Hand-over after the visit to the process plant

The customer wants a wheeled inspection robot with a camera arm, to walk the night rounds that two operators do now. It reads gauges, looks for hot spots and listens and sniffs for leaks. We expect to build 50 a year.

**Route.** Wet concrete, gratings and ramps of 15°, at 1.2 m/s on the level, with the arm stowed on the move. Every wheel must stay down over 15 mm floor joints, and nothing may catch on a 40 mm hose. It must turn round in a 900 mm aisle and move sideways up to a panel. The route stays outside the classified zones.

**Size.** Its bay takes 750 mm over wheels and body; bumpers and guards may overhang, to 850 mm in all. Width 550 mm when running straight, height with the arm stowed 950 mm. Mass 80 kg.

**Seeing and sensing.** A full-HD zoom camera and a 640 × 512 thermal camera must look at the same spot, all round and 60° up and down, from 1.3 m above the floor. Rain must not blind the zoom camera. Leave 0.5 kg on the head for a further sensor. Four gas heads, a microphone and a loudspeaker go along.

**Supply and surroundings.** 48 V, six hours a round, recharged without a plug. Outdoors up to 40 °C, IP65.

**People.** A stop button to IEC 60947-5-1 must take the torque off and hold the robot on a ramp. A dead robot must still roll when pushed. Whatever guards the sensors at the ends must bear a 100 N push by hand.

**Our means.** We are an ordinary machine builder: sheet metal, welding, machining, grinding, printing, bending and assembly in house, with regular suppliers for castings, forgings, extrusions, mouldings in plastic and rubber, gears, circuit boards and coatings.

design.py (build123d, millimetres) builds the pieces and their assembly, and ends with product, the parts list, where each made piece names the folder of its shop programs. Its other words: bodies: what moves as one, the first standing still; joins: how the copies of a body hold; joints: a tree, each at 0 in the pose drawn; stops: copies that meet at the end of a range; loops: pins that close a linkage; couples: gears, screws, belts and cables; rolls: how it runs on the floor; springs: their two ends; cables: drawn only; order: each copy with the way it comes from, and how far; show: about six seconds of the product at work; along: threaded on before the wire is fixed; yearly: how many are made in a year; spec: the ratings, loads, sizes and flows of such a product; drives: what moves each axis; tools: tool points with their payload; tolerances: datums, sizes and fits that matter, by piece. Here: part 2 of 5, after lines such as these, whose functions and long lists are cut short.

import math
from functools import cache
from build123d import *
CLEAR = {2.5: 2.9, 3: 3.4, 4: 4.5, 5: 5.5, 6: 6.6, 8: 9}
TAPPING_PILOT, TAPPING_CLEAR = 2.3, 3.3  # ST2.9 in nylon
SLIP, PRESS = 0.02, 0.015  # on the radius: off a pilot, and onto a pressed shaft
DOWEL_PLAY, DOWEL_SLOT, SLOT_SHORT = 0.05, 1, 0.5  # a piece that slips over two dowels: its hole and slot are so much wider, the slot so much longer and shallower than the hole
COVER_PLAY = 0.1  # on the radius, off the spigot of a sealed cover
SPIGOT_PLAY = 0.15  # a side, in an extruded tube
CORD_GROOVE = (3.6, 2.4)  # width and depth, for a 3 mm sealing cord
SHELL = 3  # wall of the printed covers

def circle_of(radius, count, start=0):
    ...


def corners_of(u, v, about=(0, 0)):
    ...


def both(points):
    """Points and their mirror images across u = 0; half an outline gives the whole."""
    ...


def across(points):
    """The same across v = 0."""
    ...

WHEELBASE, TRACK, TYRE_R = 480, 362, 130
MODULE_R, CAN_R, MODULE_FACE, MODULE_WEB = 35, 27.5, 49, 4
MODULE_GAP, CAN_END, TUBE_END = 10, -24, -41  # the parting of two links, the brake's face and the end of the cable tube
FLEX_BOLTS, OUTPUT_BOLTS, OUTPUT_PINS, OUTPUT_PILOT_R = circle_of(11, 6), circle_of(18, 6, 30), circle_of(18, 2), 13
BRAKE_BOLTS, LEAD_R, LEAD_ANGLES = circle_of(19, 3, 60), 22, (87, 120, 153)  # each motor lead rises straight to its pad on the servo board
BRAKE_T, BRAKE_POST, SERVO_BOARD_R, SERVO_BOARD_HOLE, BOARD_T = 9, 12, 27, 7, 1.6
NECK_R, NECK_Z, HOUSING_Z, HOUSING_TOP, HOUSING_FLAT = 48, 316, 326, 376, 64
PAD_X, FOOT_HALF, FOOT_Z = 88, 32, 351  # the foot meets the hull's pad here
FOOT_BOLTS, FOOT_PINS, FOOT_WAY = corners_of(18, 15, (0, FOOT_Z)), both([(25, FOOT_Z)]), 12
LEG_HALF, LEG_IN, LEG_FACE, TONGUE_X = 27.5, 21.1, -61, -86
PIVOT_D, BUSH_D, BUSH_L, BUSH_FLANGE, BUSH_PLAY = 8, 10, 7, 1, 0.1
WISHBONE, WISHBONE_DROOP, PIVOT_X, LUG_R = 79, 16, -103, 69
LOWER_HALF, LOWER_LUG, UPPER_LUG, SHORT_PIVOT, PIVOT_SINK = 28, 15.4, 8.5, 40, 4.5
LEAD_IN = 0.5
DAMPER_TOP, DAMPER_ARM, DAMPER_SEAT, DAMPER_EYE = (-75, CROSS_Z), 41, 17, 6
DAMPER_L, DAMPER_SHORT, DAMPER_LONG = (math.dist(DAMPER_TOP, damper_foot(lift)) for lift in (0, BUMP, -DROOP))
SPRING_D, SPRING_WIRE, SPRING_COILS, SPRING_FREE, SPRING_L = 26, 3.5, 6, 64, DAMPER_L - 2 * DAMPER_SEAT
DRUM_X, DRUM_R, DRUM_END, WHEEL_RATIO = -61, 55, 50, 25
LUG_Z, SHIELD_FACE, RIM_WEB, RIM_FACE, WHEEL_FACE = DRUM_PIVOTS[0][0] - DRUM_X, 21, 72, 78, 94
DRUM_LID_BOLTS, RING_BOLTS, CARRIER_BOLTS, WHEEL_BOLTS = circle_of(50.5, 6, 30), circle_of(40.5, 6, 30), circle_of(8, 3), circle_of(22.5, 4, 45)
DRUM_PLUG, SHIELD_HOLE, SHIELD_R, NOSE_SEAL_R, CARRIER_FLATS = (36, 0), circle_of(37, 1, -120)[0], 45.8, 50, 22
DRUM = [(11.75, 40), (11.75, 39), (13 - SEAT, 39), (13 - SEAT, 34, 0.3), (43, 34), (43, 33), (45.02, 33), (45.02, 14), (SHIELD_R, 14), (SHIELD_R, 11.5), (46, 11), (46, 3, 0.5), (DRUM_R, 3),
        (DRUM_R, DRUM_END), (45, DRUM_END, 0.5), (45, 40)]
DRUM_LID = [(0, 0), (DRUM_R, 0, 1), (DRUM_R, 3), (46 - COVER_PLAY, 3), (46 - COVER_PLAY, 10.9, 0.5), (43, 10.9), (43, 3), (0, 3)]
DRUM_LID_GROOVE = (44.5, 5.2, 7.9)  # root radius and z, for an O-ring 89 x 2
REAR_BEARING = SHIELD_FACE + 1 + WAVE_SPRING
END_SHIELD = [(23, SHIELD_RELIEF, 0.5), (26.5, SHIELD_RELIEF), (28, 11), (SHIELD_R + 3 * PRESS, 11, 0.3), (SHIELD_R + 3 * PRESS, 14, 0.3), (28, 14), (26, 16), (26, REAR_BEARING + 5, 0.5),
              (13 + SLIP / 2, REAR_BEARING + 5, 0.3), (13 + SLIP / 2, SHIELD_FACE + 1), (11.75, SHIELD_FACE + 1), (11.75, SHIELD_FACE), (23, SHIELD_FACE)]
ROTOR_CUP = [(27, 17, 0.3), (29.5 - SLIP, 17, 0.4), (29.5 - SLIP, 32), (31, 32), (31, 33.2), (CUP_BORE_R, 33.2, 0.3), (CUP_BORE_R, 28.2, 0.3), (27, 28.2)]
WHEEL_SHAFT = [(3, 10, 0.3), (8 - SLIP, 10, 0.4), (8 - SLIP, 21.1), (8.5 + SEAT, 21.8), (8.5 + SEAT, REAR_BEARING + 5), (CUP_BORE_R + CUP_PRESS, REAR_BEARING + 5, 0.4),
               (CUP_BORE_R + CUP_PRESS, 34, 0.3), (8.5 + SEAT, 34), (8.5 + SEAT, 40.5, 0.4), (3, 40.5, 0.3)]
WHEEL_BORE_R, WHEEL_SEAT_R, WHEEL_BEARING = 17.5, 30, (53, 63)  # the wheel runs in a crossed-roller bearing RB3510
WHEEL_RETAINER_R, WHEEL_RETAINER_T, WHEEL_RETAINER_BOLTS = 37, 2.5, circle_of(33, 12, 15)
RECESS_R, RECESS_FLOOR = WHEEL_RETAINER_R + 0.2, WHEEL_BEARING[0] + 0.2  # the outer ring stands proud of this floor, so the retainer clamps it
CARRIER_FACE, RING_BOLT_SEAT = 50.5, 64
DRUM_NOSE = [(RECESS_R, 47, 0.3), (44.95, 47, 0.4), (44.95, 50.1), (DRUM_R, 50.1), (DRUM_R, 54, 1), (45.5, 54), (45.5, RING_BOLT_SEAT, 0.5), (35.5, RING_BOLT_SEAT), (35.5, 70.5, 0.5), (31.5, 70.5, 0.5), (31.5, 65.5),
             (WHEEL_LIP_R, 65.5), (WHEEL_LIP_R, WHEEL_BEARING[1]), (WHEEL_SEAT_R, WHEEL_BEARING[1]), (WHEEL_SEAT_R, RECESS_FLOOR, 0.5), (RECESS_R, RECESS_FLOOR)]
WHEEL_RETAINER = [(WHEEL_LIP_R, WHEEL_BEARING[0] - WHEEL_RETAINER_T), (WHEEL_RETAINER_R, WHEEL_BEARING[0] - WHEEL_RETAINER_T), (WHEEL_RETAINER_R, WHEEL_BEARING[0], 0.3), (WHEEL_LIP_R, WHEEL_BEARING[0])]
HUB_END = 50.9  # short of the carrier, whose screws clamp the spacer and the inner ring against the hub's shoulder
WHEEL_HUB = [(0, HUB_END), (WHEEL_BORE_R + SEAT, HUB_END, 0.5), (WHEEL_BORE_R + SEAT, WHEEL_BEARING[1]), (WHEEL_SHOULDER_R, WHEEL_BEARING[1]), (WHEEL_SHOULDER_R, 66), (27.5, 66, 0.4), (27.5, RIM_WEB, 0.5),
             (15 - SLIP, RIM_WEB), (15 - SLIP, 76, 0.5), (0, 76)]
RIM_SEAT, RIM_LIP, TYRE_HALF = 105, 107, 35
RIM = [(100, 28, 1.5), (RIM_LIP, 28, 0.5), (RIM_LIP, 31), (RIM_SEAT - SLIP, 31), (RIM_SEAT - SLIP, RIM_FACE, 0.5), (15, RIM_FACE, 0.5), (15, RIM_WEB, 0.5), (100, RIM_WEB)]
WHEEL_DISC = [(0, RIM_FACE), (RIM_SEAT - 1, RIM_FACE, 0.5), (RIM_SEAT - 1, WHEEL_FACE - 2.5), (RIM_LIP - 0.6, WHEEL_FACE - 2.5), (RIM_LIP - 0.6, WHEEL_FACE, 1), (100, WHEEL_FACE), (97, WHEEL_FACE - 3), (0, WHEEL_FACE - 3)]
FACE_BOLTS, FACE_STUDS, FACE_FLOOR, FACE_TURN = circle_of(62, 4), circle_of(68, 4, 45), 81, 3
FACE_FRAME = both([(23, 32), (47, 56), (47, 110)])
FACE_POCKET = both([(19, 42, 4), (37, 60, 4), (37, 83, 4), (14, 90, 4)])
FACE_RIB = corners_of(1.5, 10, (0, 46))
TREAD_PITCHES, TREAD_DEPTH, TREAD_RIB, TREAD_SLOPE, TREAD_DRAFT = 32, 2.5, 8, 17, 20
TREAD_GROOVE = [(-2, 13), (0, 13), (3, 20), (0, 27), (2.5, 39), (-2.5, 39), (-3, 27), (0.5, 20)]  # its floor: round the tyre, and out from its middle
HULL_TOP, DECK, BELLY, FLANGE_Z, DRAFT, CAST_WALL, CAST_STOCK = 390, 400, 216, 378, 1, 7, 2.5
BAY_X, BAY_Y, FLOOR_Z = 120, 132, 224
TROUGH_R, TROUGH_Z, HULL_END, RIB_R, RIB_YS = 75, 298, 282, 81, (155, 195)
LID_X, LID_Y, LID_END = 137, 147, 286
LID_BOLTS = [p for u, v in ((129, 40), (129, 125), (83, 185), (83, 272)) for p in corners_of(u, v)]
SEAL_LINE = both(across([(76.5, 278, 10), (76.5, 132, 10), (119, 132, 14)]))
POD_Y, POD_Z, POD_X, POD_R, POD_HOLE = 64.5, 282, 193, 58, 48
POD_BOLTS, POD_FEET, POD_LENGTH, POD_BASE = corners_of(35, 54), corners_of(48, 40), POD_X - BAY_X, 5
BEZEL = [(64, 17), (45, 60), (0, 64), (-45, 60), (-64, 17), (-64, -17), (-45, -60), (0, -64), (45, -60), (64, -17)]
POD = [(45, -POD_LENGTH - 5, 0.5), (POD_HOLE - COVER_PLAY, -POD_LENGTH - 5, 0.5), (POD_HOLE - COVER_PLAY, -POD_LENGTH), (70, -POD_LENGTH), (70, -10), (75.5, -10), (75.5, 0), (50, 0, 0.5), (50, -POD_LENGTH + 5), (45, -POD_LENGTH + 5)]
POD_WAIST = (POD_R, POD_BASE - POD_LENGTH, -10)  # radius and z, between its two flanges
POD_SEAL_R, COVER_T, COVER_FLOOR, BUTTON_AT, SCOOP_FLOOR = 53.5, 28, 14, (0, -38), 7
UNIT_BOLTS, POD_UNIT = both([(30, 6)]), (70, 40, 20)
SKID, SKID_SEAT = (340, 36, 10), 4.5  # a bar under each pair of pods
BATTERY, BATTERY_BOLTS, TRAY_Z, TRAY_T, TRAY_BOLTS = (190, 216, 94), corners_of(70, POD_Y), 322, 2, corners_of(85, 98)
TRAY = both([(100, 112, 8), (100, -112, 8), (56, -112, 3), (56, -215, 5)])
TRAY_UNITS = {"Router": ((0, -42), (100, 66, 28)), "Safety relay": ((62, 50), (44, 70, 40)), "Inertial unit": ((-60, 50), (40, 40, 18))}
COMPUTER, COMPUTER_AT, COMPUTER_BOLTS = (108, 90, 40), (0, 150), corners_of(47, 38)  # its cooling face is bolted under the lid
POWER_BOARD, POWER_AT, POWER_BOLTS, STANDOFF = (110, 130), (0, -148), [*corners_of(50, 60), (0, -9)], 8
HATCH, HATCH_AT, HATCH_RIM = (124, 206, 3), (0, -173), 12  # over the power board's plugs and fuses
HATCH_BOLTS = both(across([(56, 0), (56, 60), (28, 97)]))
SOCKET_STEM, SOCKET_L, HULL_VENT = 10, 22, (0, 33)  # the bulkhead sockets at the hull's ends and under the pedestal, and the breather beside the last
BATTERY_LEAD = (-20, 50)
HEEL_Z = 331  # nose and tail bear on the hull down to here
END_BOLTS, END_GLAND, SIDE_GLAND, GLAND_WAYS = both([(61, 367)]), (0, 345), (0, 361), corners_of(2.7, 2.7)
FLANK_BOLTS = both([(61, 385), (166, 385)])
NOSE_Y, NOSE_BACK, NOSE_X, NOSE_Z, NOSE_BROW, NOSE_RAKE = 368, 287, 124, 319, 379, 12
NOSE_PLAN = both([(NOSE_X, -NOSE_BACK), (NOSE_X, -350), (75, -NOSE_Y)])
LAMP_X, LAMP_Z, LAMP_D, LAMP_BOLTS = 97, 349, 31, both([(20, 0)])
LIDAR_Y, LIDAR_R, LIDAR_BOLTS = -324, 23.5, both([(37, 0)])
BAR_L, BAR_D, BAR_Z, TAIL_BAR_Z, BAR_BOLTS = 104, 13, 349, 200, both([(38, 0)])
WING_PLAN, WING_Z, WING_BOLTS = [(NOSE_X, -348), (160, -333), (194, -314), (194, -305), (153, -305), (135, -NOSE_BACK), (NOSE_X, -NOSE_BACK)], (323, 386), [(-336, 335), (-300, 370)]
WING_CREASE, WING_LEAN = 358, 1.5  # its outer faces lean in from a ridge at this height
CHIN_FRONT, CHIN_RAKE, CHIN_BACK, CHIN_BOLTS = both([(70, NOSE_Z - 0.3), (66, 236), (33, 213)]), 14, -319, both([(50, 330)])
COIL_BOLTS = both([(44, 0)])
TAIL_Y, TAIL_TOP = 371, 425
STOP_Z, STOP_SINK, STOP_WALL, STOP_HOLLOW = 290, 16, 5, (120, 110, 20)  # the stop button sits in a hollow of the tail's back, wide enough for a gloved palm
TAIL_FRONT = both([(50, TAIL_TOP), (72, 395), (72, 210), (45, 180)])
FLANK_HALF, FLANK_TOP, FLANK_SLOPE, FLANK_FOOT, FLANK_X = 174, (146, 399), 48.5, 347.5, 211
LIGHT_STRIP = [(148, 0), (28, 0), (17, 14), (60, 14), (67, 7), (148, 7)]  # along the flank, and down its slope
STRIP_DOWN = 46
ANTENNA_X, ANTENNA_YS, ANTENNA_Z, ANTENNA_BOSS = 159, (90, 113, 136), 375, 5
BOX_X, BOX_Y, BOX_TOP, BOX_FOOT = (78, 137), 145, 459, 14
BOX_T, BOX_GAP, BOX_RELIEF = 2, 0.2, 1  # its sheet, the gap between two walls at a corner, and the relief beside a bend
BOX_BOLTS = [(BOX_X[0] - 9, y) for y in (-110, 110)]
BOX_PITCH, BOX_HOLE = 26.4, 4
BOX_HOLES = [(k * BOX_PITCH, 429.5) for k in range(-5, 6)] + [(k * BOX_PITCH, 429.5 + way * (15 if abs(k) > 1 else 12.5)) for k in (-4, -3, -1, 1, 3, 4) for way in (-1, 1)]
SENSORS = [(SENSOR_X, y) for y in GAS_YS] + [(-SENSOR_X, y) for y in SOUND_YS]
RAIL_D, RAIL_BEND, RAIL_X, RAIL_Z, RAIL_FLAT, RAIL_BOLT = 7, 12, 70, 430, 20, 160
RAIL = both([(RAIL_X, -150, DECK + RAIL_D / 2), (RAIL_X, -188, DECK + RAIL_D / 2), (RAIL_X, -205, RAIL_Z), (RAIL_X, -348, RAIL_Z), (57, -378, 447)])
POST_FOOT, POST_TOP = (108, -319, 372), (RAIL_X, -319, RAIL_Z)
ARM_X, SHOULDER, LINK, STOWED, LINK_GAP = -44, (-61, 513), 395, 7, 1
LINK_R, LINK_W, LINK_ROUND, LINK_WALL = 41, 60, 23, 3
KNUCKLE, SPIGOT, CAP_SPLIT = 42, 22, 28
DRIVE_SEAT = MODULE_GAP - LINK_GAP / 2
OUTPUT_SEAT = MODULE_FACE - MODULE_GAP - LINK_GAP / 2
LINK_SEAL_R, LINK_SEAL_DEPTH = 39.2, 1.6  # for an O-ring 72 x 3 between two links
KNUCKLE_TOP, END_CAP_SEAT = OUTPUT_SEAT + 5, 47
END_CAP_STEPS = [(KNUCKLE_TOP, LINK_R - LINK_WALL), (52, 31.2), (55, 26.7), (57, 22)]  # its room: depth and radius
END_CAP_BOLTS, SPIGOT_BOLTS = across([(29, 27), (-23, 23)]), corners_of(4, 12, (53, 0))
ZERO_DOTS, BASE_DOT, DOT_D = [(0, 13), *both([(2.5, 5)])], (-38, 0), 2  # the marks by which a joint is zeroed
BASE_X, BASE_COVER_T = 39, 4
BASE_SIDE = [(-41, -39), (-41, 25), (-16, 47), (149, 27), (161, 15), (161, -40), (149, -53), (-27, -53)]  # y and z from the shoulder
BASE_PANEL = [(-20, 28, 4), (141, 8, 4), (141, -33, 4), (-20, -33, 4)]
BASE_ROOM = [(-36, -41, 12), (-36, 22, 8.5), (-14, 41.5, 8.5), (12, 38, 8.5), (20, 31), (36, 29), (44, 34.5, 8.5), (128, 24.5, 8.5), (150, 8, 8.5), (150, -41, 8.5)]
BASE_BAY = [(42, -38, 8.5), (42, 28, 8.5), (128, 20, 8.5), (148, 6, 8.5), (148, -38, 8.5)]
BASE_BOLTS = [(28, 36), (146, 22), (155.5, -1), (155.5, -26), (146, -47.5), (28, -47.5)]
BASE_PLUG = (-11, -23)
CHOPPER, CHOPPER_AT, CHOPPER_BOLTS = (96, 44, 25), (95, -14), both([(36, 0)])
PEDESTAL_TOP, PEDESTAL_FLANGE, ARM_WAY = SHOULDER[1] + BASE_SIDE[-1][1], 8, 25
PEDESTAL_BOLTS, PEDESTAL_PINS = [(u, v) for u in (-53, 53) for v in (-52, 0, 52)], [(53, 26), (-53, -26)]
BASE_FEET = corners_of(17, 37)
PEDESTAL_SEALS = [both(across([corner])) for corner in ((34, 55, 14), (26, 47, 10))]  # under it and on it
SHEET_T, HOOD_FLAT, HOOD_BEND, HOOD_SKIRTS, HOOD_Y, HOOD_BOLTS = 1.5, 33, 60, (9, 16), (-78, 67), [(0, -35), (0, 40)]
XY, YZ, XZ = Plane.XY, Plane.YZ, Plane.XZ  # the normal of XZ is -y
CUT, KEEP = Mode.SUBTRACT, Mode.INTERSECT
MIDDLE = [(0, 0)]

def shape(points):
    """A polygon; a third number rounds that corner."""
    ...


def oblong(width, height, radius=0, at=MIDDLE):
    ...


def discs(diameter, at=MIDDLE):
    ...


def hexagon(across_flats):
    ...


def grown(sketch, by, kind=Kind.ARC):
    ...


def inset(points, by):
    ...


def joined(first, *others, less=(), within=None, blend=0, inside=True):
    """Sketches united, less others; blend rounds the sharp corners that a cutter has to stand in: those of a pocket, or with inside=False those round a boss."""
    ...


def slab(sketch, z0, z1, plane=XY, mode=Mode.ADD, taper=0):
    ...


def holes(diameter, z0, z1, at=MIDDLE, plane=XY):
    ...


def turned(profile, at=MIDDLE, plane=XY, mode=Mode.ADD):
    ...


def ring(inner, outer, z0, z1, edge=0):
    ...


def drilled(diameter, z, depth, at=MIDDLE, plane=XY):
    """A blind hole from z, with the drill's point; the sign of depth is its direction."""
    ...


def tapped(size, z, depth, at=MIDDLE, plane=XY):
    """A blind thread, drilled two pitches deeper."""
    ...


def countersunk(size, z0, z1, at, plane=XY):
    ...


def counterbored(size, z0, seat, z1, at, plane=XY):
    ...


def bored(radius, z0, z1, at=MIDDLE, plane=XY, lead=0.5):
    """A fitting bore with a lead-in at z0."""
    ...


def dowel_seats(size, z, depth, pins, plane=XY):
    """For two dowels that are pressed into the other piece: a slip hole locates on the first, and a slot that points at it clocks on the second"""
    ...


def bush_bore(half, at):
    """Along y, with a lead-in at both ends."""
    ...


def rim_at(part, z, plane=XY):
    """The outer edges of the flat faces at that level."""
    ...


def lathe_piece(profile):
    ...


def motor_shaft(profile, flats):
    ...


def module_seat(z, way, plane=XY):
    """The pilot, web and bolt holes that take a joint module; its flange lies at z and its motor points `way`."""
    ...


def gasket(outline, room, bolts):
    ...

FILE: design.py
def make_upper_wishbone():
    half, gap = LEG_IN - BUSH_FLANGE - BUSH_PLAY, UPPER_LUG + BUSH_FLANGE + BUSH_PLAY
    with BuildPart() as bone:
        slab(oblong(WISHBONE + 16, 16, 8, [(WISHBONE / 2, 0)]), -half, half, XZ)
        slab(oblong(50, 2 * gap, 3.5, [(6, 0)]), -8, 8, mode=CUT)  # the wheel's cable passes here
        slab(oblong(31, 2 * DAMPER_EYE + 0.4, 3.5, [(DAMPER_ARM - 5, 0)]), -8, 8, mode=CUT)
        slab(oblong(32, 2 * gap, 3.5, [(WISHBONE, 0)]), -8, 8, mode=CUT)
        bush_bore(half, MIDDLE)
        bored(PIVOT_D / 2, -half, half, [(DAMPER_ARM, 0), (WISHBONE, 0)], XZ, LEAD_IN)
    return bone.part


def make_bush():
    return lathe_piece([(PIVOT_D / 2, -BUSH_L), (BUSH_D / 2 + PRESS, -BUSH_L, 0.3), (BUSH_D / 2 + PRESS, 0), (7.5, 0), (7.5, BUSH_FLANGE, LEAD_IN), (PIVOT_D / 2, BUSH_FLANGE, 0.3)])


def damper_eye(z, way):
    """An eye at z with its spring seat, which lies `way` of it."""
    slab(joined(discs(15, [(0, z)]), oblong(10, DAMPER_SEAT - 1, 0, [(0, z + way * (DAMPER_SEAT - 1) / 2)])), -DAMPER_EYE, DAMPER_EYE, XZ)
    turned(ring(0, SPRING_D / 2, z + way * (DAMPER_SEAT - 2.5), z + way * DAMPER_SEAT))
    holes(PIVOT_D, -DAMPER_EYE, DAMPER_EYE, [(0, z)], XZ)


def make_damper_body():
    with BuildPart() as body:
        damper_eye(DAMPER_L, -1)
        turned(ring(0, 8.5, 30, DAMPER_L - DAMPER_SEAT))
        turned(ring(0, 6.55, 42 - (DAMPER_LONG - DAMPER_L), 48 + DAMPER_L - DAMPER_SHORT), mode=CUT)
        holes(6.1, 30, 42)
    return body.part


def make_damper_rod():
    with BuildPart() as rod:
        damper_eye(0, 1)
        turned([(0, DAMPER_SEAT), (3, DAMPER_SEAT), (3, 42), (6.5, 42), (6.5, 48), (0, 48)])
    return rod.part


def make_spring():
    return lathe_piece(ring(SPRING_D / 2 - SPRING_WIRE, SPRING_D / 2, 0, SPRING_L))


def make_drum():
    """x points up."""
    with BuildPart() as drum:
        lugs = [oblong(LUG_R + 10, 2 * half, 0, [(way * (LUG_R + 10) / 2, 0)]) for way, half in ((-1, LOWER_LUG), (1, UPPER_LUG))]
        slab(joined(discs(2 * DRUM_R), *lugs, less=[discs(100)], blend=6.5, inside=False), LUG_Z - 10, LUG_Z + 10)
        turned(DRUM)
        bush_bore(LOWER_LUG, [(-LUG_R, LUG_Z)])
        bush_bore(UPPER_LUG, [(LUG_R, LUG_Z)])
        turned(ring(NOSE_SEAL_R - 1.35, NOSE_SEAL_R + 1.35, DRUM_END - 1.5, DRUM_END), mode=CUT)  # for an O-ring 98 x 2
        tapped(3, 3, 8, DRUM_LID_BOLTS)
        holes(4, 34, 40, RING_BOLTS)
    return drum.part


def make_drum_lid():
    root, z0, z1 = DRUM_LID_GROOVE
    with BuildPart() as lid:
        turned(DRUM_LID)
        turned(ring(root, 47, z0, z1), mode=CUT)
        countersunk(3, 0, 3, DRUM_LID_BOLTS)
        holes(12, 0, 3, [DRUM_PLUG])
    return lid.part


def make_end_shield():
    with BuildPart() as shield:
        turned(END_SHIELD)
        holes(2.5, SHIELD_FACE, REAR_BEARING + 5, [(u, -v) for u, v in BRAKE_BOLTS])
        holes(10, 11, 14, [SHIELD_HOLE])
    return shield.part


def make_rotor_cup():
    return lathe_piece(ROTOR_CUP)


def make_wheel_shaft():
    return motor_shaft(WHEEL_SHAFT, [(10, SHIELD_FACE)])


def make_drum_nose():
    with BuildPart() as nose:
        turned(DRUM_NOSE)
        holes(CLEAR[4], 47, RING_BOLT_SEAT, RING_BOLTS)
        tapped(3, RECESS_FLOOR, 6.5, WHEEL_RETAINER_BOLTS)
    return nose.part


def make_wheel_bearing_retainer():
    """Clamps the bearing's split outer ring against the lip of the drum's nose; it lies in the gear's grease. Its screws are tightened crosswise to 0.8 N m"""
    with BuildPart() as retainer:
        turned(WHEEL_RETAINER)
        countersunk(3, WHEEL_BEARING[0] - WHEEL_RETAINER_T, WHEEL_BEARING[0], WHEEL_RETAINER_BOLTS)
    return retainer.part


def carrier_drive(less=0):
    """The pilot with two flats that passes the torque to the hub."""
    return joined(discs(26 - 2 * less), within=oblong(30, CARRIER_FLATS - 2 * less), blend=3.2 - less)


def make_wheel_hub():
    with BuildPart() as hub:
        turned(WHEEL_HUB)
        slab(carrier_drive(), HUB_END, HUB_END + 5.9, mode=CUT)
        counterbored(5, 76, 66, HUB_END, CARRIER_BOLTS)
        holes(6, 66, RIM_WEB, WHEEL_BOLTS)
    return hub.part


def make_ring_gear():
    with BuildPart() as gear:
        turned([(24.8, 40), (45 - SLIP, 40), (45 - SLIP, 47), (36.2, 47), (36.2, 43.5), (24.8, 43.5)])
        holes(CLEAR[4], 40, 47, RING_BOLTS)
    return gear.part


def make_planet_carrier():
    with BuildPart() as carrier:
        turned([(0, 40.5), (5, 40.5), (5, 44), (16, 44), (16, 46.5), (0, 46.5)], circle_of(19.5, 3, 60))  # stepped planets
        turned([(0, 47.2), (6, 47.2), (6, 46.5), (32, 46.5), (32, 49.7), (19, 49.7), (19, CARRIER_FACE), (0, CARRIER_FACE)])
        slab(carrier_drive(2 * SLIP), CARRIER_FACE, 56.4)
        holes(5, 56.4, 48, CARRIER_BOLTS)
    return carrier.part


def make_drum_plug():  # M12 x 1 bulkhead socket with its cable plug
    with BuildPart() as plug:
        turned([(0, -4), (6, -4), (6, 3), (7, 3), (7, 12, 0.5), (5, 12), (5, 18, 1), (0, 18)])
        slab(hexagon(14), 0, 3)
    return plug.part


def make_rim():
    with BuildPart() as rim:
        turned(RIM)
        countersunk(6, RIM_FACE, RIM_WEB, WHEEL_BOLTS)
        holes(4, RIM_WEB, RIM_FACE, FACE_BOLTS)
    return rim.part


def quartered(points):
    """An outline and its three copies at right angles."""
    return [[(*((u, v), (-v, u), (-u, -v), (v, -u))[k], *radius) for u, v, *radius in points] for k in range(4)]


def make_wheel_face():
    dish, top = WHEEL_DISC[-2]
    with BuildPart() as face:
        turned(WHEEL_DISC)
        slab(joined(discs(2 * dish), less=[shape(frame) for frame in quartered(FACE_FRAME)], blend=3.2), top, top - 6, mode=CUT)
        for pocket, rib, bar, notch in zip(quartered(FACE_POCKET), quartered(FACE_RIB), quartered(corners_of(24, 7, (0, 74))), quartered(corners_of(2.6, 12, (0, 36)))):
            slab(joined(shape(pocket), less=[shape(rib)], blend=2.2), FACE_FLOOR, FACE_FLOOR + 4, mode=CUT)
            slab(pocket, FACE_FLOOR + 4, top - 3, mode=CUT)
            slab(pocket, top - 3, top, mode=CUT, taper=-45)
            slab(bar, FACE_FLOOR, FACE_FLOOR + 4, taper=45)
            slab(notch, top, top - 4, mode=CUT)
        slab(both([(17, 25.5), (25.5, 17), (25.5, -17), (17, -25.5)]), top - 6, top - 3, taper=45)
        holes(5, top - 6, top - 9, FACE_STUDS)
        holes(CLEAR[4], FACE_FLOOR, RIM_FACE, FACE_BOLTS)
    return face.part


def tyre_section():
    """Half the width lies each side of z = 0."""
    with BuildSketch(mode=Mode.PRIVATE) as section:
        with BuildLine():
            Polyline((118, TYRE_HALF), (112, TYRE_HALF), (RIM_LIP, 33), (RIM_LIP, 30), (RIM_SEAT, 30), (RIM_SEAT, -30), (RIM_LIP, -30), (RIM_LIP, -33), (112, -TYRE_HALF), (118, -TYRE_HALF))
            ThreePointArc((118, -TYRE_HALF), (124.5, -30), (TYRE_R - 2, -21))
            ThreePointArc((TYRE_R - 2, -21), (TYRE_R, 0), (TYRE_R - 2, 21))
            ThreePointArc((TYRE_R - 2, 21), (124.5, 30), (118, TYRE_HALF))
        make_face()
        with Locations(*across([(TYRE_R, TREAD_RIB)])):
            Rectangle(2 * TREAD_DEPTH + 1, 2, mode=CUT)
    return section.sketch


@cache
def make_tyre():
    floor = Plane((TYRE_R - TREAD_DEPTH + 3.5, 0, 0), (0, 1, 0), (math.cos(math.radians(TREAD_SLOPE)), 0, math.sin(math.radians(TREAD_SLOPE))))
    with BuildPart() as groove:
        slab(TREAD_GROOVE, 0, 6, floor, taper=-TREAD_DRAFT)
    with BuildPart() as sipe:
        slab(oblong(0.8, 2 * TREAD_RIB - 1.4), TYRE_R - TREAD_DEPTH, TYRE_R + 1, YZ, taper=-TREAD_DRAFT)
    pitch = [groove.part, Rot(180, 0, 0) * groove.part, Rot(0, 0, 180 / TREAD_PITCHES) * sipe.part]
    with BuildPart() as tyre:
        turned(tyre_section())
        add([Rot(0, 0, 360 * (k + 0.25) / TREAD_PITCHES) * cut for k in range(TREAD_PITCHES) for cut in pitch], mode=CUT, clean=False)
    return tyre.part


# ======== Hull
def trough(radius, top=HULL_TOP + CAST_STOCK):
    """A round-bottomed section whose sides lean out by the draft."""
    lean = math.radians(DRAFT)
    side = (radius * math.cos(lean), TROUGH_Z - radius * math.sin(lean))
    brim = (side[0] + (top - side[1]) * math.tan(lean), top)
    with BuildSketch(mode=Mode.PRIVATE) as section:
        with BuildLine():
            Polyline(side, brim, (-brim[0], top), (-side[0], side[1]))
            ThreePointArc((-side[0], side[1]), (0, TROUGH_Z - radius), side)
        make_face()
    return section.sketch


def lid_outline(side=0, end=0):
    return both(across([(PAD_X + side, LID_END + end, 6), (PAD_X + side, LID_Y, 10.5), (LID_X + end, LID_Y, 6)]))


def drafted(sketch, bottom, edge=0, within=None):
    """A body that narrows from the parting down to `bottom`; within: its section along y."""
    with BuildPart(mode=Mode.PRIVATE) as body:
        slab(sketch, HULL_TOP + CAST_STOCK, bottom, taper=DRAFT)
        if edge:
            fillet(rim_at(body, bottom), edge)
        if within:
            slab(within, -2 * HULL_END, 2 * HULL_END, XZ, KEEP)
    return body.part


@cache
def hull_room():
    with BuildPart(mode=Mode.PRIVATE) as room:
        add(drafted(oblong(2 * (BAY_X - CAST_WALL), 2 * (BAY_Y - CAST_WALL), 10), FLOOR_Z, 5))
        add(drafted(oblong(200, 2 * (HULL_END - CAST_WALL)), FLOOR_Z, within=trough(TROUGH_R - CAST_WALL)))
    return room.part


@cache
def hull_casting():
    """As it leaves the sand: parted at the flange, with stock on flange, sides, pads and ends."""
    lean = (HULL_TOP - BELLY) * math.tan(math.radians(DRAFT))
    pads = [(0, way * WHEELBASE / 2) for way in (-1, 1)]
    with BuildPart() as casting:
        add(drafted(oblong(2 * (BAY_X + CAST_STOCK + lean), 2 * BAY_Y, 12), BELLY, 4))
        add(drafted(oblong(200, 2 * (HULL_END + CAST_STOCK)), BELLY, within=trough(TROUGH_R)))
        for y in RIB_YS:
            for way in (-1, 1):
                add(drafted(oblong(200, 11, 0, [(0, way * y)]), BELLY, within=trough(RIB_R)))
        for pad in pads:
            add(drafted(oblong(2 * (PAD_X + CAST_STOCK + 1), 2 * FOOT_HALF + 8, 5, [pad]), HOUSING_Z - 4))
        add(drafted(shape(lid_outline(CAST_STOCK + 1.5, CAST_STOCK)), FLANGE_Z))
        add(hull_room(), mode=CUT)
    return casting.part


def sides(plane):
    """A plane and the one that faces it from the other side of the hull."""
    return plane, plane.rotated((0, 0, 180))

@cache
def make_hull():
    pods = both([(POD_Y, POD_Z)])
    with BuildPart() as hull:
        add(hull_casting())
        slab(lid_outline(), BELLY, HULL_TOP, mode=KEEP)
        for side in sides(YZ):
            slab(oblong(2 * BAY_Y + 8, FLANGE_Z, 0, [(0, FLANGE_Z / 2)]), BAY_X, LID_X, side, CUT)
            bored(POD_HOLE, BAY_X, BAY_X - 16, pods, side, 0.8)
            tapped(5, BAY_X, -18, [(y + u, z + v) for y, z in pods for u, v in POD_BOLTS], side)
            tapped(4, BAY_X, -12, [(y + u, z + v) for y, z in pods for u, v in POD_FEET], side)
            holes(20, BAY_X, BAY_X - 12, [SIDE_GLAND], side)
            for y, z in FLANK_BOLTS:
                tapped(4, LID_X if abs(y) < LID_Y else PAD_X, -9, [(y, z)], side)
            for y in (-WHEELBASE / 2, WHEELBASE / 2):
                holes(CLEAR[8], PAD_X, 60, [(y + u, z) for u, z in FOOT_BOLTS], side)
                drilled(6, PAD_X, -9, [(y + u, z) for u, z in FOOT_PINS], side)
                holes(FOOT_WAY, PAD_X, 60, [(y, FOOT_Z)], side)
        for y in (-WHEELBASE / 2, WHEELBASE / 2):  # seats for the heads of the corner bolts
            slab(oblong(2 * (PAD_X - 16), 68, 8.5, [(0, y)]), HOUSING_Z + 2, HULL_TOP, mode=CUT)
        for end in sides(XZ):
            slab(both([(PAD_X, HULL_TOP), (PAD_X, HOUSING_Z + 2)]), HULL_END, LID_END, end, CUT)
            tapped(5, HULL_END, -14, END_BOLTS, end)
            holes(20, HULL_END, HULL_END - 12, [END_GLAND], end)
        tapped(5, HULL_TOP, -12.5, LID_BOLTS)
        holes(CLEAR[6], BELLY, FLOOR_Z, BATTERY_BOLTS)
    return hull.part


def seal_band(line, width=CORD_GROOVE[0]):
    return joined(grown(shape(line), width / 2), less=[grown(shape(line), -width / 2)])


def hatch_plan(less=0, at=MIDDLE):
    return oblong(HATCH[0] - 2 * less, HATCH[1] - 2 * less, 22 - less, at)


def make_hatch():
    with BuildPart() as hatch:
        slab(hatch_plan(), 0, HATCH[2])
        holes(CLEAR[3], 0, HATCH[2], HATCH_BOLTS)
    return hatch.part


def make_hatch_gasket():
    return gasket(hatch_plan(), hatch_plan(HATCH_RIM), HATCH_BOLTS)


def make_skid():
    """It hangs on the battery's bolts."""
    with BuildPart() as skid:
        slab(oblong(*SKID[:2], 4), -SKID[2], 0)
        chamfer(rim_at(skid, -SKID[2]), 1.5)
        bolts = both([(BATTERY_BOLTS[0][0], 0)])
        holes(12, -SKID[2], -SKID_SEAT, bolts)
        holes(CLEAR[6], -SKID_SEAT, 0, bolts)
    return skid.part


def make_lid():
    with BuildPart() as lid:
        slab(lid_outline(2), HULL_TOP, DECK)
        chamfer(rim_at(lid, DECK), 1)
        slab(seal_band(SEAL_LINE), HULL_TOP, HULL_TOP + CORD_GROOVE[1], mode=CUT)
        slab(oblong(116, 60, 12, [(0, 235)]), HULL_TOP, DECK - 4, mode=CUT)
        slab(hatch_plan(HATCH_RIM, [HATCH_AT]), HULL_TOP, DECK, mode=CUT)
        tapped(3, DECK, -7.5, shifted(HATCH_BOLTS, HATCH_AT))
        tapped(3, HULL_TOP, 6, shifted(COMPUTER_BOLTS, COMPUTER_AT))
        counterbored(5, DECK, DECK - 5.2, HULL_TOP, LID_BOLTS)
        holes(20, HULL_TOP, DECK)
        holes(6, HULL_TOP, DECK, PEDESTAL_BOLTS)
        dowel_seats(5, DECK, -7, PEDESTAL_PINS)
        holes(12, HULL_TOP, DECK, [*SENSORS, HULL_VENT])
        tapped(4, DECK, -7.1, both(BOX_BOLTS))
        tapped(4, DECK, -6.5, corners_of(RAIL_X, RAIL_BOLT))
    return lid.part


def make_cord(line):
    with BuildPart() as seal:
        slab(seal_band(line, 2.4), CORD_GROOVE[1] - 3, CORD_GROOVE[1])
    return seal.part


def make_pod():
    with BuildPart() as pod:
        turned(POD)
        turned(ring(POD_WAIST[0], 80, *POD_WAIST[1:]), mode=CUT)
        slab(BEZEL, -POD_LENGTH - 5, 0, mode=KEEP)
        holes(CLEAR[5], -POD_LENGTH, 0, POD_BOLTS)
        holes(CLEAR[4], -POD_LENGTH, POD_WAIST[1], POD_FEET)
        holes(7.5, -10, 0, POD_FEET)  # screw and driver pass here
        for z0, z1 in ((0, -1.6), (-POD_LENGTH, 1.6 - POD_LENGTH)):  # for O-rings 105 x 2
            turned(ring(POD_SEAL_R - 1.35, POD_SEAL_R + 1.35, z0, z1), mode=CUT)
    return pod.part


def make_side_cover(button=False):
    with BuildPart() as cover:
        slab(BEZEL, COVER_T - 8, COVER_T)
        chamfer(rim_at(cover, COVER_T), 3)
        slab(joined(discs(2 * POD_R), *(Rot(0, 0, math.degrees(math.atan2(v, u))) * oblong(33, 12.6, 6.3, [(math.hypot(u, v) - 10.2, 0)]) for u, v in POD_BOLTS), blend=5.5, inside=False), 0, COVER_T - 8)
        turned([(0, -6), (50 - COVER_PLAY, -6, 0.5), (50 - COVER_PLAY, 0), (0, 0)])
        bored(50, COVER_T, COVER_T - 6, lead=1)
        slab(joined(discs(100), within=shape(both([(22, -24), (58, -44), (0, -70)])), blend=3.5), COVER_T, SCOOP_FLOOR, mode=CUT)
        slab(joined(oblong(5, 140), oblong(140, 5)), COVER_T, COVER_T - 2, mode=CUT)
        slab(joined(discs(93), within=oblong(100, 70, 0, [(0, 15)]), blend=6.5), -6, COVER_FLOOR, mode=CUT)
        counterbored(5, COVER_T, COVER_T - 11, 0, POD_BOLTS)
        if button:
            holes(16, -6, SCOOP_FLOOR, [BUTTON_AT])
        else:
            tapped(3, COVER_FLOOR, 5.8, UNIT_BOLTS)
    return cover.part


def make_battery():
    with BuildPart() as battery:
        slab(oblong(*BATTERY[:2], 8), 0, BATTERY[2])
        slab(discs(10, TRAY_BOLTS), BATTERY[2], TRAY_Z - FLOOR_Z)
        holes(6, 0, 14, BATTERY_BOLTS)
        holes(4, TRAY_Z - FLOOR_Z, TRAY_Z - FLOOR_Z - 10, TRAY_BOLTS)
    return battery.part


def unit_bolts(size):
    return [(size[0] / 2 - 7, size[1] / 2 - 7), (7 - size[0] / 2, 7 - size[1] / 2)]


def shifted(points, by):
    return [(u + by[0], v + by[1]) for u, v in points]


def make_tray():
    with BuildPart() as tray:
        slab(TRAY, 0, TRAY_T)
        holes(CLEAR[4], 0, TRAY_T, TRAY_BOLTS)
        holes(CLEAR[3], 0, TRAY_T, [p for at, size in TRAY_UNITS.values() for p in shifted(unit_bolts(size), at)])
        holes(4.2, 0, TRAY_T, shifted(POWER_BOLTS, POWER_AT))  # for clinch stand-offs
        slab(oblong(30, 24, 8, [BATTERY_LEAD]), 0, TRAY_T, mode=CUT)
    return tray.part


def make_power_board():
    with BuildPart() as board:
        slab(oblong(*POWER_BOARD), 0, BOARD_T)
        holes(3.2, 0, BOARD_T, POWER_BOLTS)
    return board.part


# ======== Covers
def nose_top(y):
    return NOSE_BROW + (y + NOSE_Y) * math.tan(math.radians(NOSE_RAKE))


LIDAR_PLANE = Plane((0, LIDAR_Y, nose_top(LIDAR_Y))).rotated((NOSE_RAKE, 0, 0))
CHEEK_TURN = math.degrees(math.atan2(NOSE_PLAN[1][1] - NOSE_PLAN[2][1], NOSE_PLAN[1][0] - NOSE_PLAN[2][0]))
LAMP_Y = -NOSE_Y + (LAMP_X - NOSE_PLAN[2][0]) * math.tan(math.radians(CHEEK_TURN))
LAMP_PLANES = [Plane((way * LAMP_X, LAMP_Y, LAMP_Z), (1, 0, 0), (0, -1, 0)).rotated((0, 0, way * CHEEK_TURN)) for way in (1, -1)]
CHIN_PLANE = Plane((0, 2 - NOSE_Y, NOSE_Z), (1, 0, 0), (0, -1, 0)).rotated((CHIN_RAKE, 0, 0))
COIL_PLANE = Plane(CHIN_PLANE.from_local_coords((0, -54, -10)), (1, 0, 0), -CHIN_PLANE.z_dir)


def prow(plan, wall=0):
    """The raked block that nose and tail share, or with `wall` the room in it."""
    with BuildPart(mode=Mode.PRIVATE) as block:
        slab(inset([(u, v + 2 * wall * (v == -NOSE_BACK)) for u, v in plan], wall) if wall else plan, NOSE_Z + wall, DECK)
        slab(oblong(400, 400), -wall, 50, LIDAR_PLANE, CUT)
    return block.part


def prow_fittings(front, room):
    """Bosses for the two bolts into the hull, with webs and heels; holes for the wings' screws and sockets for the rail's posts."""
    with BuildPart(mode=Mode.PRIVATE) as webs:
        for x, z in END_BOLTS:
            slab([(-front, z), (-NOSE_BACK, z), (-NOSE_BACK, TAIL_TOP), (-front, TAIL_TOP)], x - 2, x + 2, YZ)
        add(room, mode=KEEP)
        for x, z in END_BOLTS:
            slab([(-HULL_END, z), (-HULL_END - 50, z), (-HULL_END - 8, HEEL_Z), (-HULL_END, HEEL_Z)], x - 2, x + 2, YZ)
    add(webs.part)
    slab(discs(14, END_BOLTS), front - 1, HULL_END, XZ)
    counterbored(5, front + 5, HULL_END + 10, HULL_END, END_BOLTS, XZ)
    for way in (-1, 1):
        holes(TAPPING_CLEAR, way * NOSE_X, way * (NOSE_X - SHELL), WING_BOLTS, YZ)
    posts = both([POST_FOOT[:2]])
    slab(discs(15, posts), POST_FOOT[2] - SHELL, nose_top(POST_FOOT[1]) + 1)
    holes(RAIL_D + 0.6, POST_FOOT[2], DECK, posts)


def bumper_seat(front, z):
    slab(oblong(BAR_L + 14, BAR_D + 10, 6, [(0, z)]), front - 1, front - 7, XZ)
    slab(oblong(BAR_L + 8, BAR_D + 4, 4, [(0, z)]), front + 1, front - 3, XZ, CUT)
    holes(CLEAR[4], front, front - 7, shifted(BAR_BOLTS, (0, z)), XZ)
    holes(5, front, front - 7, [(0, z)], XZ)


def make_nose():
    with BuildPart() as nose:
        add(prow(NOSE_PLAN))
        chamfer([e for e in nose.faces().sort_by(Axis.Z)[-1].edges() if e.center().Y < -NOSE_BACK - 1], 2)
        add(prow(NOSE_PLAN, SHELL), mode=CUT)
        slab(shape(both([(66, -NOSE_BACK), (66, SHELL - NOSE_Y)])), NOSE_Z, NOSE_Z + SHELL, mode=CUT)  # open to the chin
        prow_fittings(NOSE_Y, prow(NOSE_PLAN, SHELL))
        bumper_seat(NOSE_Y, BAR_Z)
        for plane in LAMP_PLANES:
            slab(oblong(48, LAMP_D + 5, 18), -1, -10, plane)
            holes(LAMP_D + 0.5, 1, -10, plane=plane)
            holes(TAPPING_PILOT, -2, -10, LAMP_BOLTS, plane)
        turned([(0, -1), (36, -1), (36, 0.5), (34, 2), (0, 2)], plane=LIDAR_PLANE)
        slab(discs(9, LIDAR_BOLTS), -1, -10, LIDAR_PLANE)
        holes(2 * LIDAR_R + 1, -SHELL, 2, plane=LIDAR_PLANE)
        holes(TAPPING_PILOT, -1.5, -10, LIDAR_BOLTS, LIDAR_PLANE)
        for way in (-1, 1):  # raised strakes beside the lidar
            for x in (44, 66):
                slab([(way * x, -30), (way * (x + 14), -26), (way * (x + 20), 28), (way * (x + 8), 28)], -1, 1.2, LIDAR_PLANE)
        slab(discs(9, CHIN_BOLTS), NOSE_Y - 1, NOSE_Y - 11, XZ)
        holes(TAPPING_PILOT, NOSE_Y - 2, NOSE_Y - 11, CHIN_BOLTS, XZ)
    return nose.part


def make_wing():
    leaning = [(u, v + WING_LEAN * (k < 3)) for k, (u, v) in enumerate(WING_PLAN)]
    with BuildPart() as wing:
        loft([Pos(0, 0, z) * shape(plan) for z, plan in ((WING_Z[0], leaning), (WING_CREASE, WING_PLAN), (WING_Z[1], leaning))], ruled=True)
        chamfer(rim_at(wing, WING_Z[1]), 1.5)
        slab(joined(inset(leaning, SHELL), less=[oblong(18, 200, 0, [(NOSE_X, -NOSE_BACK)])]), WING_Z[0], WING_Z[1] - SHELL, mode=CUT)
        holes(TAPPING_PILOT, NOSE_X, NOSE_X + 8, WING_BOLTS, YZ)
    return wing.part


def make_other_wing():
    with BuildPart() as wing:
        add(mirror(make_wing(), YZ, mode=Mode.PRIVATE))
    return wing.part


def collar(front):
    """The round throat that carries the hull's shape on into chin and tail."""
    top = NOSE_Z - 0.3
    slab(trough(TROUGH_R - 4, top), front, LID_END, XZ)
    slab(trough(RIB_R - 2, top), LID_END + 12, LID_END, XZ)


def make_chin():
    with BuildPart() as chin:
        slab(CHIN_FRONT, -CHIN_BACK, NOSE_Y, XZ)
        collar(-CHIN_BACK)
        slab(oblong(300, 300), 0, 50, CHIN_PLANE, CUT)
        with BuildPart(mode=Mode.PRIVATE) as room:
            slab(inset(both([(70, 330), *CHIN_FRONT[1:3]]), SHELL), SHELL - CHIN_BACK, NOSE_Y, XZ)
            slab(trough(TROUGH_R - 11), LID_END, SHELL - CHIN_BACK, XZ)
            slab(oblong(300, 300), -SHELL, 50, CHIN_PLANE, CUT)
        add(room.part, mode=CUT)
        for x, z in CHIN_BOLTS:  # tabs that reach up into the nose
            slab(oblong(14, 34, 0, [(x, z - 10)]), NOSE_Y - 11, NOSE_Y - 14, XZ)
            slab(oblong(14, 12, 0, [(x, NOSE_Z - 7)]), NOSE_Y - 11, NOSE_Y - 6, XZ)
        holes(TAPPING_CLEAR, NOSE_Y - 11, NOSE_Y - 14, CHIN_BOLTS, XZ)
        slab(oblong(54, 21, 0, [(0, -53)]), -1, -5, CHIN_PLANE)
        slab(oblong(48, 15, 0, [(0, -53)]), 0, -3, CHIN_PLANE, CUT)
        for way in (-1, 1):
            for x in (9, 27, 45):
                slab([(way * x, -14), (way * (x + 2), -14), (way * (x + 2), -24), (way * (x - 1), -31), (way * (x - 3), -31), (way * x, -24)], 0, -1, CHIN_PLANE, CUT)
            slab([(way * 30, -74), (way * 32, -73), (way * 42, -89), (way * 40, -90)], 0, -1, CHIN_PLANE, CUT)
        slab(discs(9, COIL_BOLTS), 0, -8, COIL_PLANE)
        holes(TAPPING_PILOT, 0, -8, COIL_BOLTS, COIL_PLANE)
    return chin.part


def make_tail():
    """Drawn as a nose, pointing to -y. Its back is."""
    plan = both([NOSE_PLAN[0], NOSE_PLAN[1], (60, -362)])
    side = [(-310, 180), (-TAIL_Y, 180), (-TAIL_Y, 391), (-346, TAIL_TOP), (-260, TAIL_TOP), (-205, DECK + 2), (-205, DECK + 0.5), (-NOSE_BACK, DECK + 0.5), (-NOSE_BACK, NOSE_Z), (-310, NOSE_Z)]
    hollow = [(-313, 183), (SHELL - TAIL_Y, 183), (SHELL - TAIL_Y, 390), (-344.5, TAIL_TOP - SHELL), (-260.5, TAIL_TOP - SHELL), (-200, DECK - 4), (-200, NOSE_Z + SHELL), (-313, NOSE_Z + SHELL)]
    with BuildPart() as tail:
        slab(side, -100, 100, YZ)
        slab(TAIL_FRONT, 200, TAIL_Y, XZ, KEEP)
        add(prow(plan))
        collar(311)
        with BuildPart(mode=Mode.PRIVATE) as room:
            slab(hollow, -100, 100, YZ)
            slab(inset(TAIL_FRONT, SHELL), 200, TAIL_Y, XZ, KEEP)
            add(prow(plan, SHELL))
            slab(trough(TROUGH_R - 11, NOSE_Z + 10), LID_END, 320, XZ)
        add(room.part, mode=CUT)
        prow_fittings(TAIL_Y, room.part)
        bumper_seat(TAIL_Y, TAIL_BAR_Z)
        holes(14, 314, 309, shifted(BAR_BOLTS, (0, TAIL_BAR_Z)), XZ)  # for the driver
        floor = TAIL_Y - STOP_SINK
        slab(grown(oblong(*STOP_HOLLOW, [(0, STOP_Z)]), SHELL), TAIL_Y - 1, floor - STOP_WALL, XZ)
        slab(oblong(*STOP_HOLLOW, [(0, STOP_Z)]), TAIL_Y + 1, floor, XZ, CUT)
        for way in (-1, 1):
            slab([(-340, 300), (-340, 240), (-366, 222), (-366, 300)], way * 72, way * 71, YZ, CUT)
        holes(22.5, floor, floor - STOP_WALL, [(0, STOP_Z)], XZ)  # IEC 60947-5-1 panel hole
    return tail.part


FLANK_PLANE = Plane((FLANK_TOP[0], 0, FLANK_TOP[1]), (0, -1, 0), (math.sin(math.radians(FLANK_SLOPE)), 0, math.cos(math.radians(FLANK_SLOPE))))
STRIP_PLACES = [FLANK_PLANE.location * Pos(0, STRIP_DOWN, -SHELL), FLANK_PLANE.location * Pos(0, STRIP_DOWN, 0) * Rot(0, 180, 0)]


def make_flank(way=1):
    """The cover of the left side; way = -1 has its antennas at the other end, and is turned round for the right side."""
    toe = FLANK_TOP[0] + (FLANK_TOP[1] - FLANK_FOOT) / math.tan(math.radians(FLANK_SLOPE))
    inner = LID_X + 0.3
    section = [(inner, FLANK_TOP[1]), FLANK_TOP, (toe, FLANK_FOOT), (inner, FLANK_FOOT)]
    hollow = [(inner, FLANK_TOP[1] - SHELL), (FLANK_TOP[0] - 1.4, FLANK_TOP[1] - SHELL), (toe - 4, FLANK_FOOT), (inner, FLANK_FOOT)]
    middle = way * ANTENNA_YS[1]
    with BuildPart() as flank:
        slab(section, -FLANK_HALF, FLANK_HALF, XZ)
        slab(hollow, SHELL - FLANK_HALF, FLANK_HALF - SHELL, XZ, CUT)
        with BuildPart(mode=Mode.PRIVATE) as lining:
            slab(oblong(50, 90, 0, [(ANTENNA_X + 11, middle)]), ANTENNA_Z - SHELL, DECK)
            slab(discs(19, [(ANTENNA_X, way * y) for y in ANTENNA_YS]), ANTENNA_Z - ANTENNA_BOSS, ANTENNA_Z)
            for y, z in FLANK_BOLTS:
                slab(discs(12, [(y, z)]), inner, toe, YZ)
            slab(section, -FLANK_HALF, FLANK_HALF, XZ, KEEP)
        add(lining.part)
        slab(oblong(50, 84, 0, [(ANTENNA_X + 14, middle)]), ANTENNA_Z, DECK, mode=CUT)
        holes(12.5, ANTENNA_Z - ANTENNA_BOSS, ANTENNA_Z, [(ANTENNA_X, way * y) for y in ANTENNA_YS])
        for y, z in FLANK_BOLTS:
            seat = LID_X if abs(y) < LID_Y else PAD_X
            slab(joined(discs(12, [(y, z)]), within=oblong(400, 2 * (HULL_TOP - 0.5))), seat, seat + 3, YZ)
            slab(discs(12, [(y, z)]), seat + 3, inner + 4, YZ)
            counterbored(4, toe, LID_X + 9 if abs(y) < LID_Y else PAD_X + 9, seat, [(y, z)], YZ)
        for end in (-1, 1):
            block = [(end * FLANK_HALF, FLANK_FOOT), (end * 114, FLANK_FOOT), (end * 128, 315), (end * 160, 315), (end * FLANK_HALF, 325)]
            slab(block, 170, FLANK_X, YZ)
            slab(inset(block, SHELL), 170, FLANK_X - 5, YZ, CUT)
            slab(oblong(29, 14, 7, [(end * 149, 331)]), FLANK_X, FLANK_X - 3, YZ, CUT)
            slab(grown(shape([(end * u, v + STRIP_DOWN) for u, v in LIGHT_STRIP]), 0.15, Kind.INTERSECTION), 0, -SHELL - 0.2, FLANK_PLANE, CUT)
        slab([(-17, FLANK_FOOT), (17, FLANK_FOOT), (0, 310)], toe - 4, toe, YZ)  # the gusset between the round covers
        slab([(-17, FLANK_FOOT), (17, FLANK_FOOT), (17, FLANK_FOOT + 1), (-17, FLANK_FOOT + 1)], toe - 5, toe - 1, YZ)
    return flank.part


def make_light_strip():
    with BuildPart() as strip:
        slab(LIGHT_STRIP, 0, SHELL)
    return strip.part


def bent(points, thickness=SHEET_T):
    """A sheet's section round its middle line, with bends of one thickness inside."""
    def edge(way):
        out = []
        for k, point in enumerate(points):
            runs = [(Vector(b) - Vector(a)).normalized() for a, b in zip(points, points[1:])][max(k - 1, 0):k + 1]
            normal = sum((Vector(-r.Y, r.X) for r in runs), Vector()).normalized()
            moved = Vector(point) + normal * (way * thickness / 2 / normal.dot(Vector(-runs[0].Y, runs[0].X)))
            out.append((moved.X, moved.Y, *([thickness if runs[0].cross(runs[1]).Z * way > 0 else 2 * thickness] if len(runs) > 1 else [])))
        return out

    return shape(edge(1) + edge(-1)[::-1])


def make_deck_box():
    t, (x0, x1), bend, corner = BOX_T / 2, BOX_X, 2 * BOX_T + BOX_GAP, BOX_T + BOX_GAP
    low, high = DECK + 2 * BOX_T + BOX_RELIEF, BOX_TOP - 2 * BOX_T - BOX_RELIEF
    with BuildPart() as box:
        slab(bent([(x0 - BOX_FOOT, DECK + t), (x0 + t, DECK + t), (x0 + t, BOX_TOP - t), (x1 - t, BOX_TOP - t), (x1 - t, DECK)], BOX_T), bend - BOX_Y, BOX_Y - bend, XZ)
        slab(bent([(t - BOX_Y, DECK), (t - BOX_Y, BOX_TOP - t), (BOX_Y - t, BOX_TOP - t), (BOX_Y - t, DECK)], BOX_T), x0 + bend, x1 - bend, YZ)
        for x, foot in ((x0 + t, low), (x1 - t, DECK)):  # the walls run on into the corners
            slab(oblong(BOX_T, 2 * (BOX_Y - corner), 0, [(x, 0)]), foot, high)
        slab(oblong(x1 - x0 - 2 * corner, BOX_T, 0, across([((x0 + x1) / 2, BOX_Y - t)])), DECK, high)
        holes(BOX_HOLE, x1, x1 - BOX_T, BOX_HOLES, YZ)
        holes(BOX_HOLE, x0, x0 + BOX_T, BOX_HOLES[11:], YZ)
        holes(CLEAR[4], DECK, DECK + BOX_T, BOX_BOLTS)
    return box.part


def make_rail():
    with BuildPart() as rail:
        with BuildLine() as path:
            FilletPolyline(*((x, min(y, RAIL[0][1] - RAIL_FLAT - 1.2 * RAIL_D), z) for x, y, z in RAIL), radius=RAIL_BEND)
        with BuildSketch(Plane(path.line @ 0, z_dir=path.line % 0)):
            Circle(RAIL_D / 2)
        sweep(path=path.wire())
        for x in (-RAIL_X, RAIL_X):  # the feet are hammered flat
            foot = oblong(1.96 * RAIL_D, 0.4 * RAIL_D, 0.2 * RAIL_D, [(x, DECK + 0.2 * RAIL_D)])
            slab(foot, -RAIL[0][1], RAIL_FLAT - RAIL[0][1], XZ)
            loft([XZ.offset(RAIL_FLAT - RAIL[0][1]).location * foot, XZ.offset(RAIL_FLAT + 1.2 * RAIL_D - RAIL[0][1]).location * discs(RAIL_D, [(x, RAIL[0][2])])])
        holes(CLEAR[4], DECK, DECK + RAIL_D, both([(RAIL_X, -RAIL_BOLT)]))
    return rail.part


def post_line():
    knee = Vector(*POST_FOOT[:2], nose_top(POST_FOOT[1]) + 5) - Vector(POST_FOOT)
    top = Vector(POST_TOP) - Vector(POST_FOOT)
    return [Vector(), knee, top - (top - knee).normalized() * RAIL_D / 2]


def make_rail_post():
    with BuildPart() as post:
        with BuildLine() as path:
            FilletPolyline(*post_line(), radius=RAIL_BEND)
        with BuildSketch():
            Circle(RAIL_D / 2)
        sweep(path=path.wire())
    return post.part


def make_headlamp():
    with BuildPart() as lamp:
        turned([(0, -24), (13, -24, 1), (13, -13), (LAMP_D / 2, -13), (LAMP_D / 2, 0, 0.5), (0, 0)])
        slab(oblong(46, LAMP_D + 2, 16.5), -10, -12.5)
        holes(TAPPING_CLEAR, -10, -13, LAMP_BOLTS)
    return lamp.part


def make_lidar():
    with BuildPart() as lidar:
        turned([(0, -31), (30, -31, 1), (30, -SHELL - 0.5), (LIDAR_R, -SHELL - 0.5), (LIDAR_R, 1), (0, 1)])
        slab(oblong(84, 12, 6), -10, -12.5)
        holes(TAPPING_CLEAR, -10, -13, LIDAR_BOLTS)
    return lidar.part


def make_lidar_dome():
    with BuildPart() as dome:
        turned(joined(discs(2 * LIDAR_R - 1, [(0, -1)]), within=oblong(30, 30, 0, [(15, 16)])))
    return dome.part


def make_bumper():
    with BuildPart() as bar:
        slab(joined(discs(BAR_D, [(0, 7)]), oblong(9, 7, 0, [(0, 3.5)])), -BAR_L / 2, BAR_L / 2, YZ)
        holes(4, 0, 8, BAR_BOLTS)
    return bar.part


def make_charging_coil():
    with BuildPart() as coil:
        turned(ring(0, 36, -4, 10, 1))
        slab(oblong(98, 12, 6), 0, 2.5)
        holes(TAPPING_CLEAR, 0, 2.5, COIL_BOLTS)
    return coil.part


def make_led_tape():
    with BuildPart() as tape:
        slab(oblong(110, 5), 0, 1.5)
    return tape.part


def make_deck_sensor(radius, height, neck=6):
    with BuildPart() as sensor:
        turned([(0, -12), (4, -12), (4, -10), (6, -10), (6, 0), (8, 0), (8, neck), (radius, neck), (radius, height, 2), (0, height)])
        slab(hexagon(19), 0, neck)
    return sensor.part


# ======== Arm
def link_section(less=0):
    """Across the link: y, and z from its inner face."""
    return oblong(2 * (LINK_R - less), LINK_W - 2 * less, LINK_ROUND - less, [(0, LINK_W / 2)])


def link_end(radius):
    return joined(discs(2 * radius), shape(across([(0, radius), (KNUCKLE, radius)])))


def knuckle_body():
    """The barrel, the lip under its cap and the spigot for the link's tube."""
    turned(ring(0, LINK_R, 0, CAP_SPLIT))
    with BuildPart(mode=Mode.PRIVATE) as neck:
        slab(link_section(), 0, KNUCKLE, YZ)
        slab(oblong(200, 200), 0, CAP_SPLIT, mode=KEEP)
    add(neck.part)
    slab(link_end(LINK_R - LINK_WALL - SPIGOT_PLAY), CAP_SPLIT, KNUCKLE_TOP)
    slab(link_section(LINK_WALL + SPIGOT_PLAY), KNUCKLE, KNUCKLE + SPIGOT - 1, YZ)
    slab(link_section(LINK_WALL + SPIGOT_PLAY), KNUCKLE + SPIGOT - 1, KNUCKLE + SPIGOT, YZ, taper=45)
    slab(oblong(50, 22, 5.5, [(0, 22)]), KNUCKLE + SPIGOT, KNUCKLE, YZ, CUT)
    slab(oblong(60, 13, 0, [(KNUCKLE, 0)]), KNUCKLE_TOP, LINK_W, mode=CUT)  # cable way
    slab(oblong(13, 2 * LINK_W), KNUCKLE + SPIGOT, KNUCKLE + SPIGOT - 8, YZ, CUT)
    tapped(3, LINK_W - LINK_WALL - SPIGOT_PLAY, -7, SPIGOT_BOLTS)


def make_drive_knuckle():
    with BuildPart() as knuckle:
        knuckle_body()
        bored(MODULE_R, 0, DRIVE_SEAT, lead=0.8)
        slab(joined(discs(2 * MODULE_R), less=[discs(8, END_CAP_BOLTS[1:3])], blend=3.2), DRIVE_SEAT + MODULE_WEB, KNUCKLE_TOP, mode=CUT)
        module_seat(DRIVE_SEAT, 1)
        tapped(3, KNUCKLE_TOP, -7.5, END_CAP_BOLTS)
    return knuckle.part


def make_output_knuckle():
    with BuildPart() as knuckle:
        knuckle_body()
        holes(2 * LINK_SEAL_R, 0, LINK_SEAL_DEPTH)
        bored(MODULE_R + 0.5, LINK_SEAL_DEPTH, OUTPUT_SEAT)
        bored(OUTPUT_PILOT_R, OUTPUT_SEAT, KNUCKLE_TOP)
        holes(CLEAR[4], OUTPUT_SEAT, KNUCKLE_TOP, OUTPUT_BOLTS)
        holes(5 + DOWEL_PLAY, OUTPUT_SEAT, KNUCKLE_TOP, OUTPUT_PINS)  # the pilot centres; these slip over the hub's dowels
        holes(3, OUTPUT_SEAT, KNUCKLE_TOP, END_CAP_BOLTS[1:3])
        tapped(3, KNUCKLE_TOP, -7.5, END_CAP_BOLTS[::3])
        drilled(DOT_D, LINK_R, -1, ZERO_DOTS, XZ)
    return knuckle.part


def make_end_cap():
    posts = [Rot(0, 0, 135 * way) * oblong(30, 9, 4.5, [(43, 0)]) for way in (-1, 1)] + [oblong(9, 30, 4.5, [(u, v + math.copysign(10.5, v))]) for u, v in END_CAP_BOLTS[::3]]
    with BuildPart() as cap:
        turned(joined(link_section(), within=oblong(100, 60, 0, [(50, CAP_SPLIT + 30)])))
        slab(joined(link_section(), within=oblong(200, 60, 0, [(0, CAP_SPLIT + 30)])), 0, KNUCKLE, YZ)
        for z, radius in END_CAP_STEPS:
            room = joined(discs(2 * radius), shape(across([(0, radius), (2 * KNUCKLE, radius)])))
            slab(joined(room, less=posts, blend=3.2) if z > KNUCKLE_TOP else room, CAP_SPLIT, z, mode=CUT)
        counterbored(3, LINK_W, END_CAP_SEAT, KNUCKLE_TOP, END_CAP_BOLTS)
    return cap.part


def make_link_tube():
    with BuildPart() as tube:
        slab(joined(link_section(), less=[link_section(LINK_WALL)]), KNUCKLE, LINK - KNUCKLE, YZ)
        countersunk(3, LINK_W, LINK_W - LINK_WALL, SPIGOT_BOLTS + [(LINK - u, v) for u, v in SPIGOT_BOLTS])
    return tube.part


def make_pedestal():
    seat = DECK + PEDESTAL_FLANGE
    with BuildPart() as pedestal:
        slab(oblong(124, 134, 10), DECK, seat)
        loft([Pos(0, 0, z) * oblong(width, length, 6) for z, width, length in ((seat, 84, 126), (PEDESTAL_TOP, 66, 108))])
        slab(oblong(56, 98, 10.5), DECK, PEDESTAL_TOP - 8, mode=CUT)
        for line, z, way in zip(PEDESTAL_SEALS, (DECK, PEDESTAL_TOP), (1, -1)):
            slab(seal_band(line), z, z + way * CORD_GROOVE[1], mode=CUT)
        holes(ARM_WAY, DECK, PEDESTAL_TOP)
        holes(CLEAR[6], PEDESTAL_TOP - 8, PEDESTAL_TOP, BASE_FEET)
        holes(CLEAR[6], DECK, seat, PEDESTAL_BOLTS)
        holes(5, DECK, seat, PEDESTAL_PINS)
    return pedestal.part

def make_arm_base():
    """About the shoulder axis."""
    inner, mount, bottom = ARM_X + LINK_GAP / 2, ARM_X + MODULE_GAP, BASE_SIDE[-1][1]
    with BuildPart() as base:
        slab(BASE_SIDE, inner, BASE_X, YZ)
        chamfer(rim_at(base, inner, YZ), 2)
        slab(BASE_ROOM, mount + MODULE_WEB, BASE_X, YZ, CUT)
        slab(BASE_BAY, inner + 8, BASE_X, YZ, CUT)
        bored(MODULE_R, inner, mount, plane=YZ, lead=0.8)
        module_seat(mount, 1, YZ)
        tapped(3, BASE_X, -8, BASE_BOLTS, YZ)
        tapped(3, inner + 8, -5.8, shifted(CHOPPER_BOLTS, CHOPPER_AT), YZ)
        holes(ARM_WAY, bottom, bottom + 12, [(0, -SHOULDER[0])])
        holes(6, bottom, bottom + 12, shifted(BASE_FEET, (0, -SHOULDER[0])))
        holes(12, -BASE_SIDE[0][0], -BASE_SIDE[0][0] - 5, [BASE_PLUG], XZ)
        drilled(DOT_D, -BASE_SIDE[0][0], -1, [BASE_DOT], XZ)
    return base.part


def make_base_cover():
    with BuildPart() as cover:
        slab(BASE_SIDE, 0, BASE_COVER_T)
        chamfer(rim_at(cover, BASE_COVER_T), 1.5)
        slab(BASE_PANEL, BASE_COVER_T, BASE_COVER_T - 2, mode=CUT)
        holes(CLEAR[3], 0, BASE_COVER_T, BASE_BOLTS)
    return cover.part
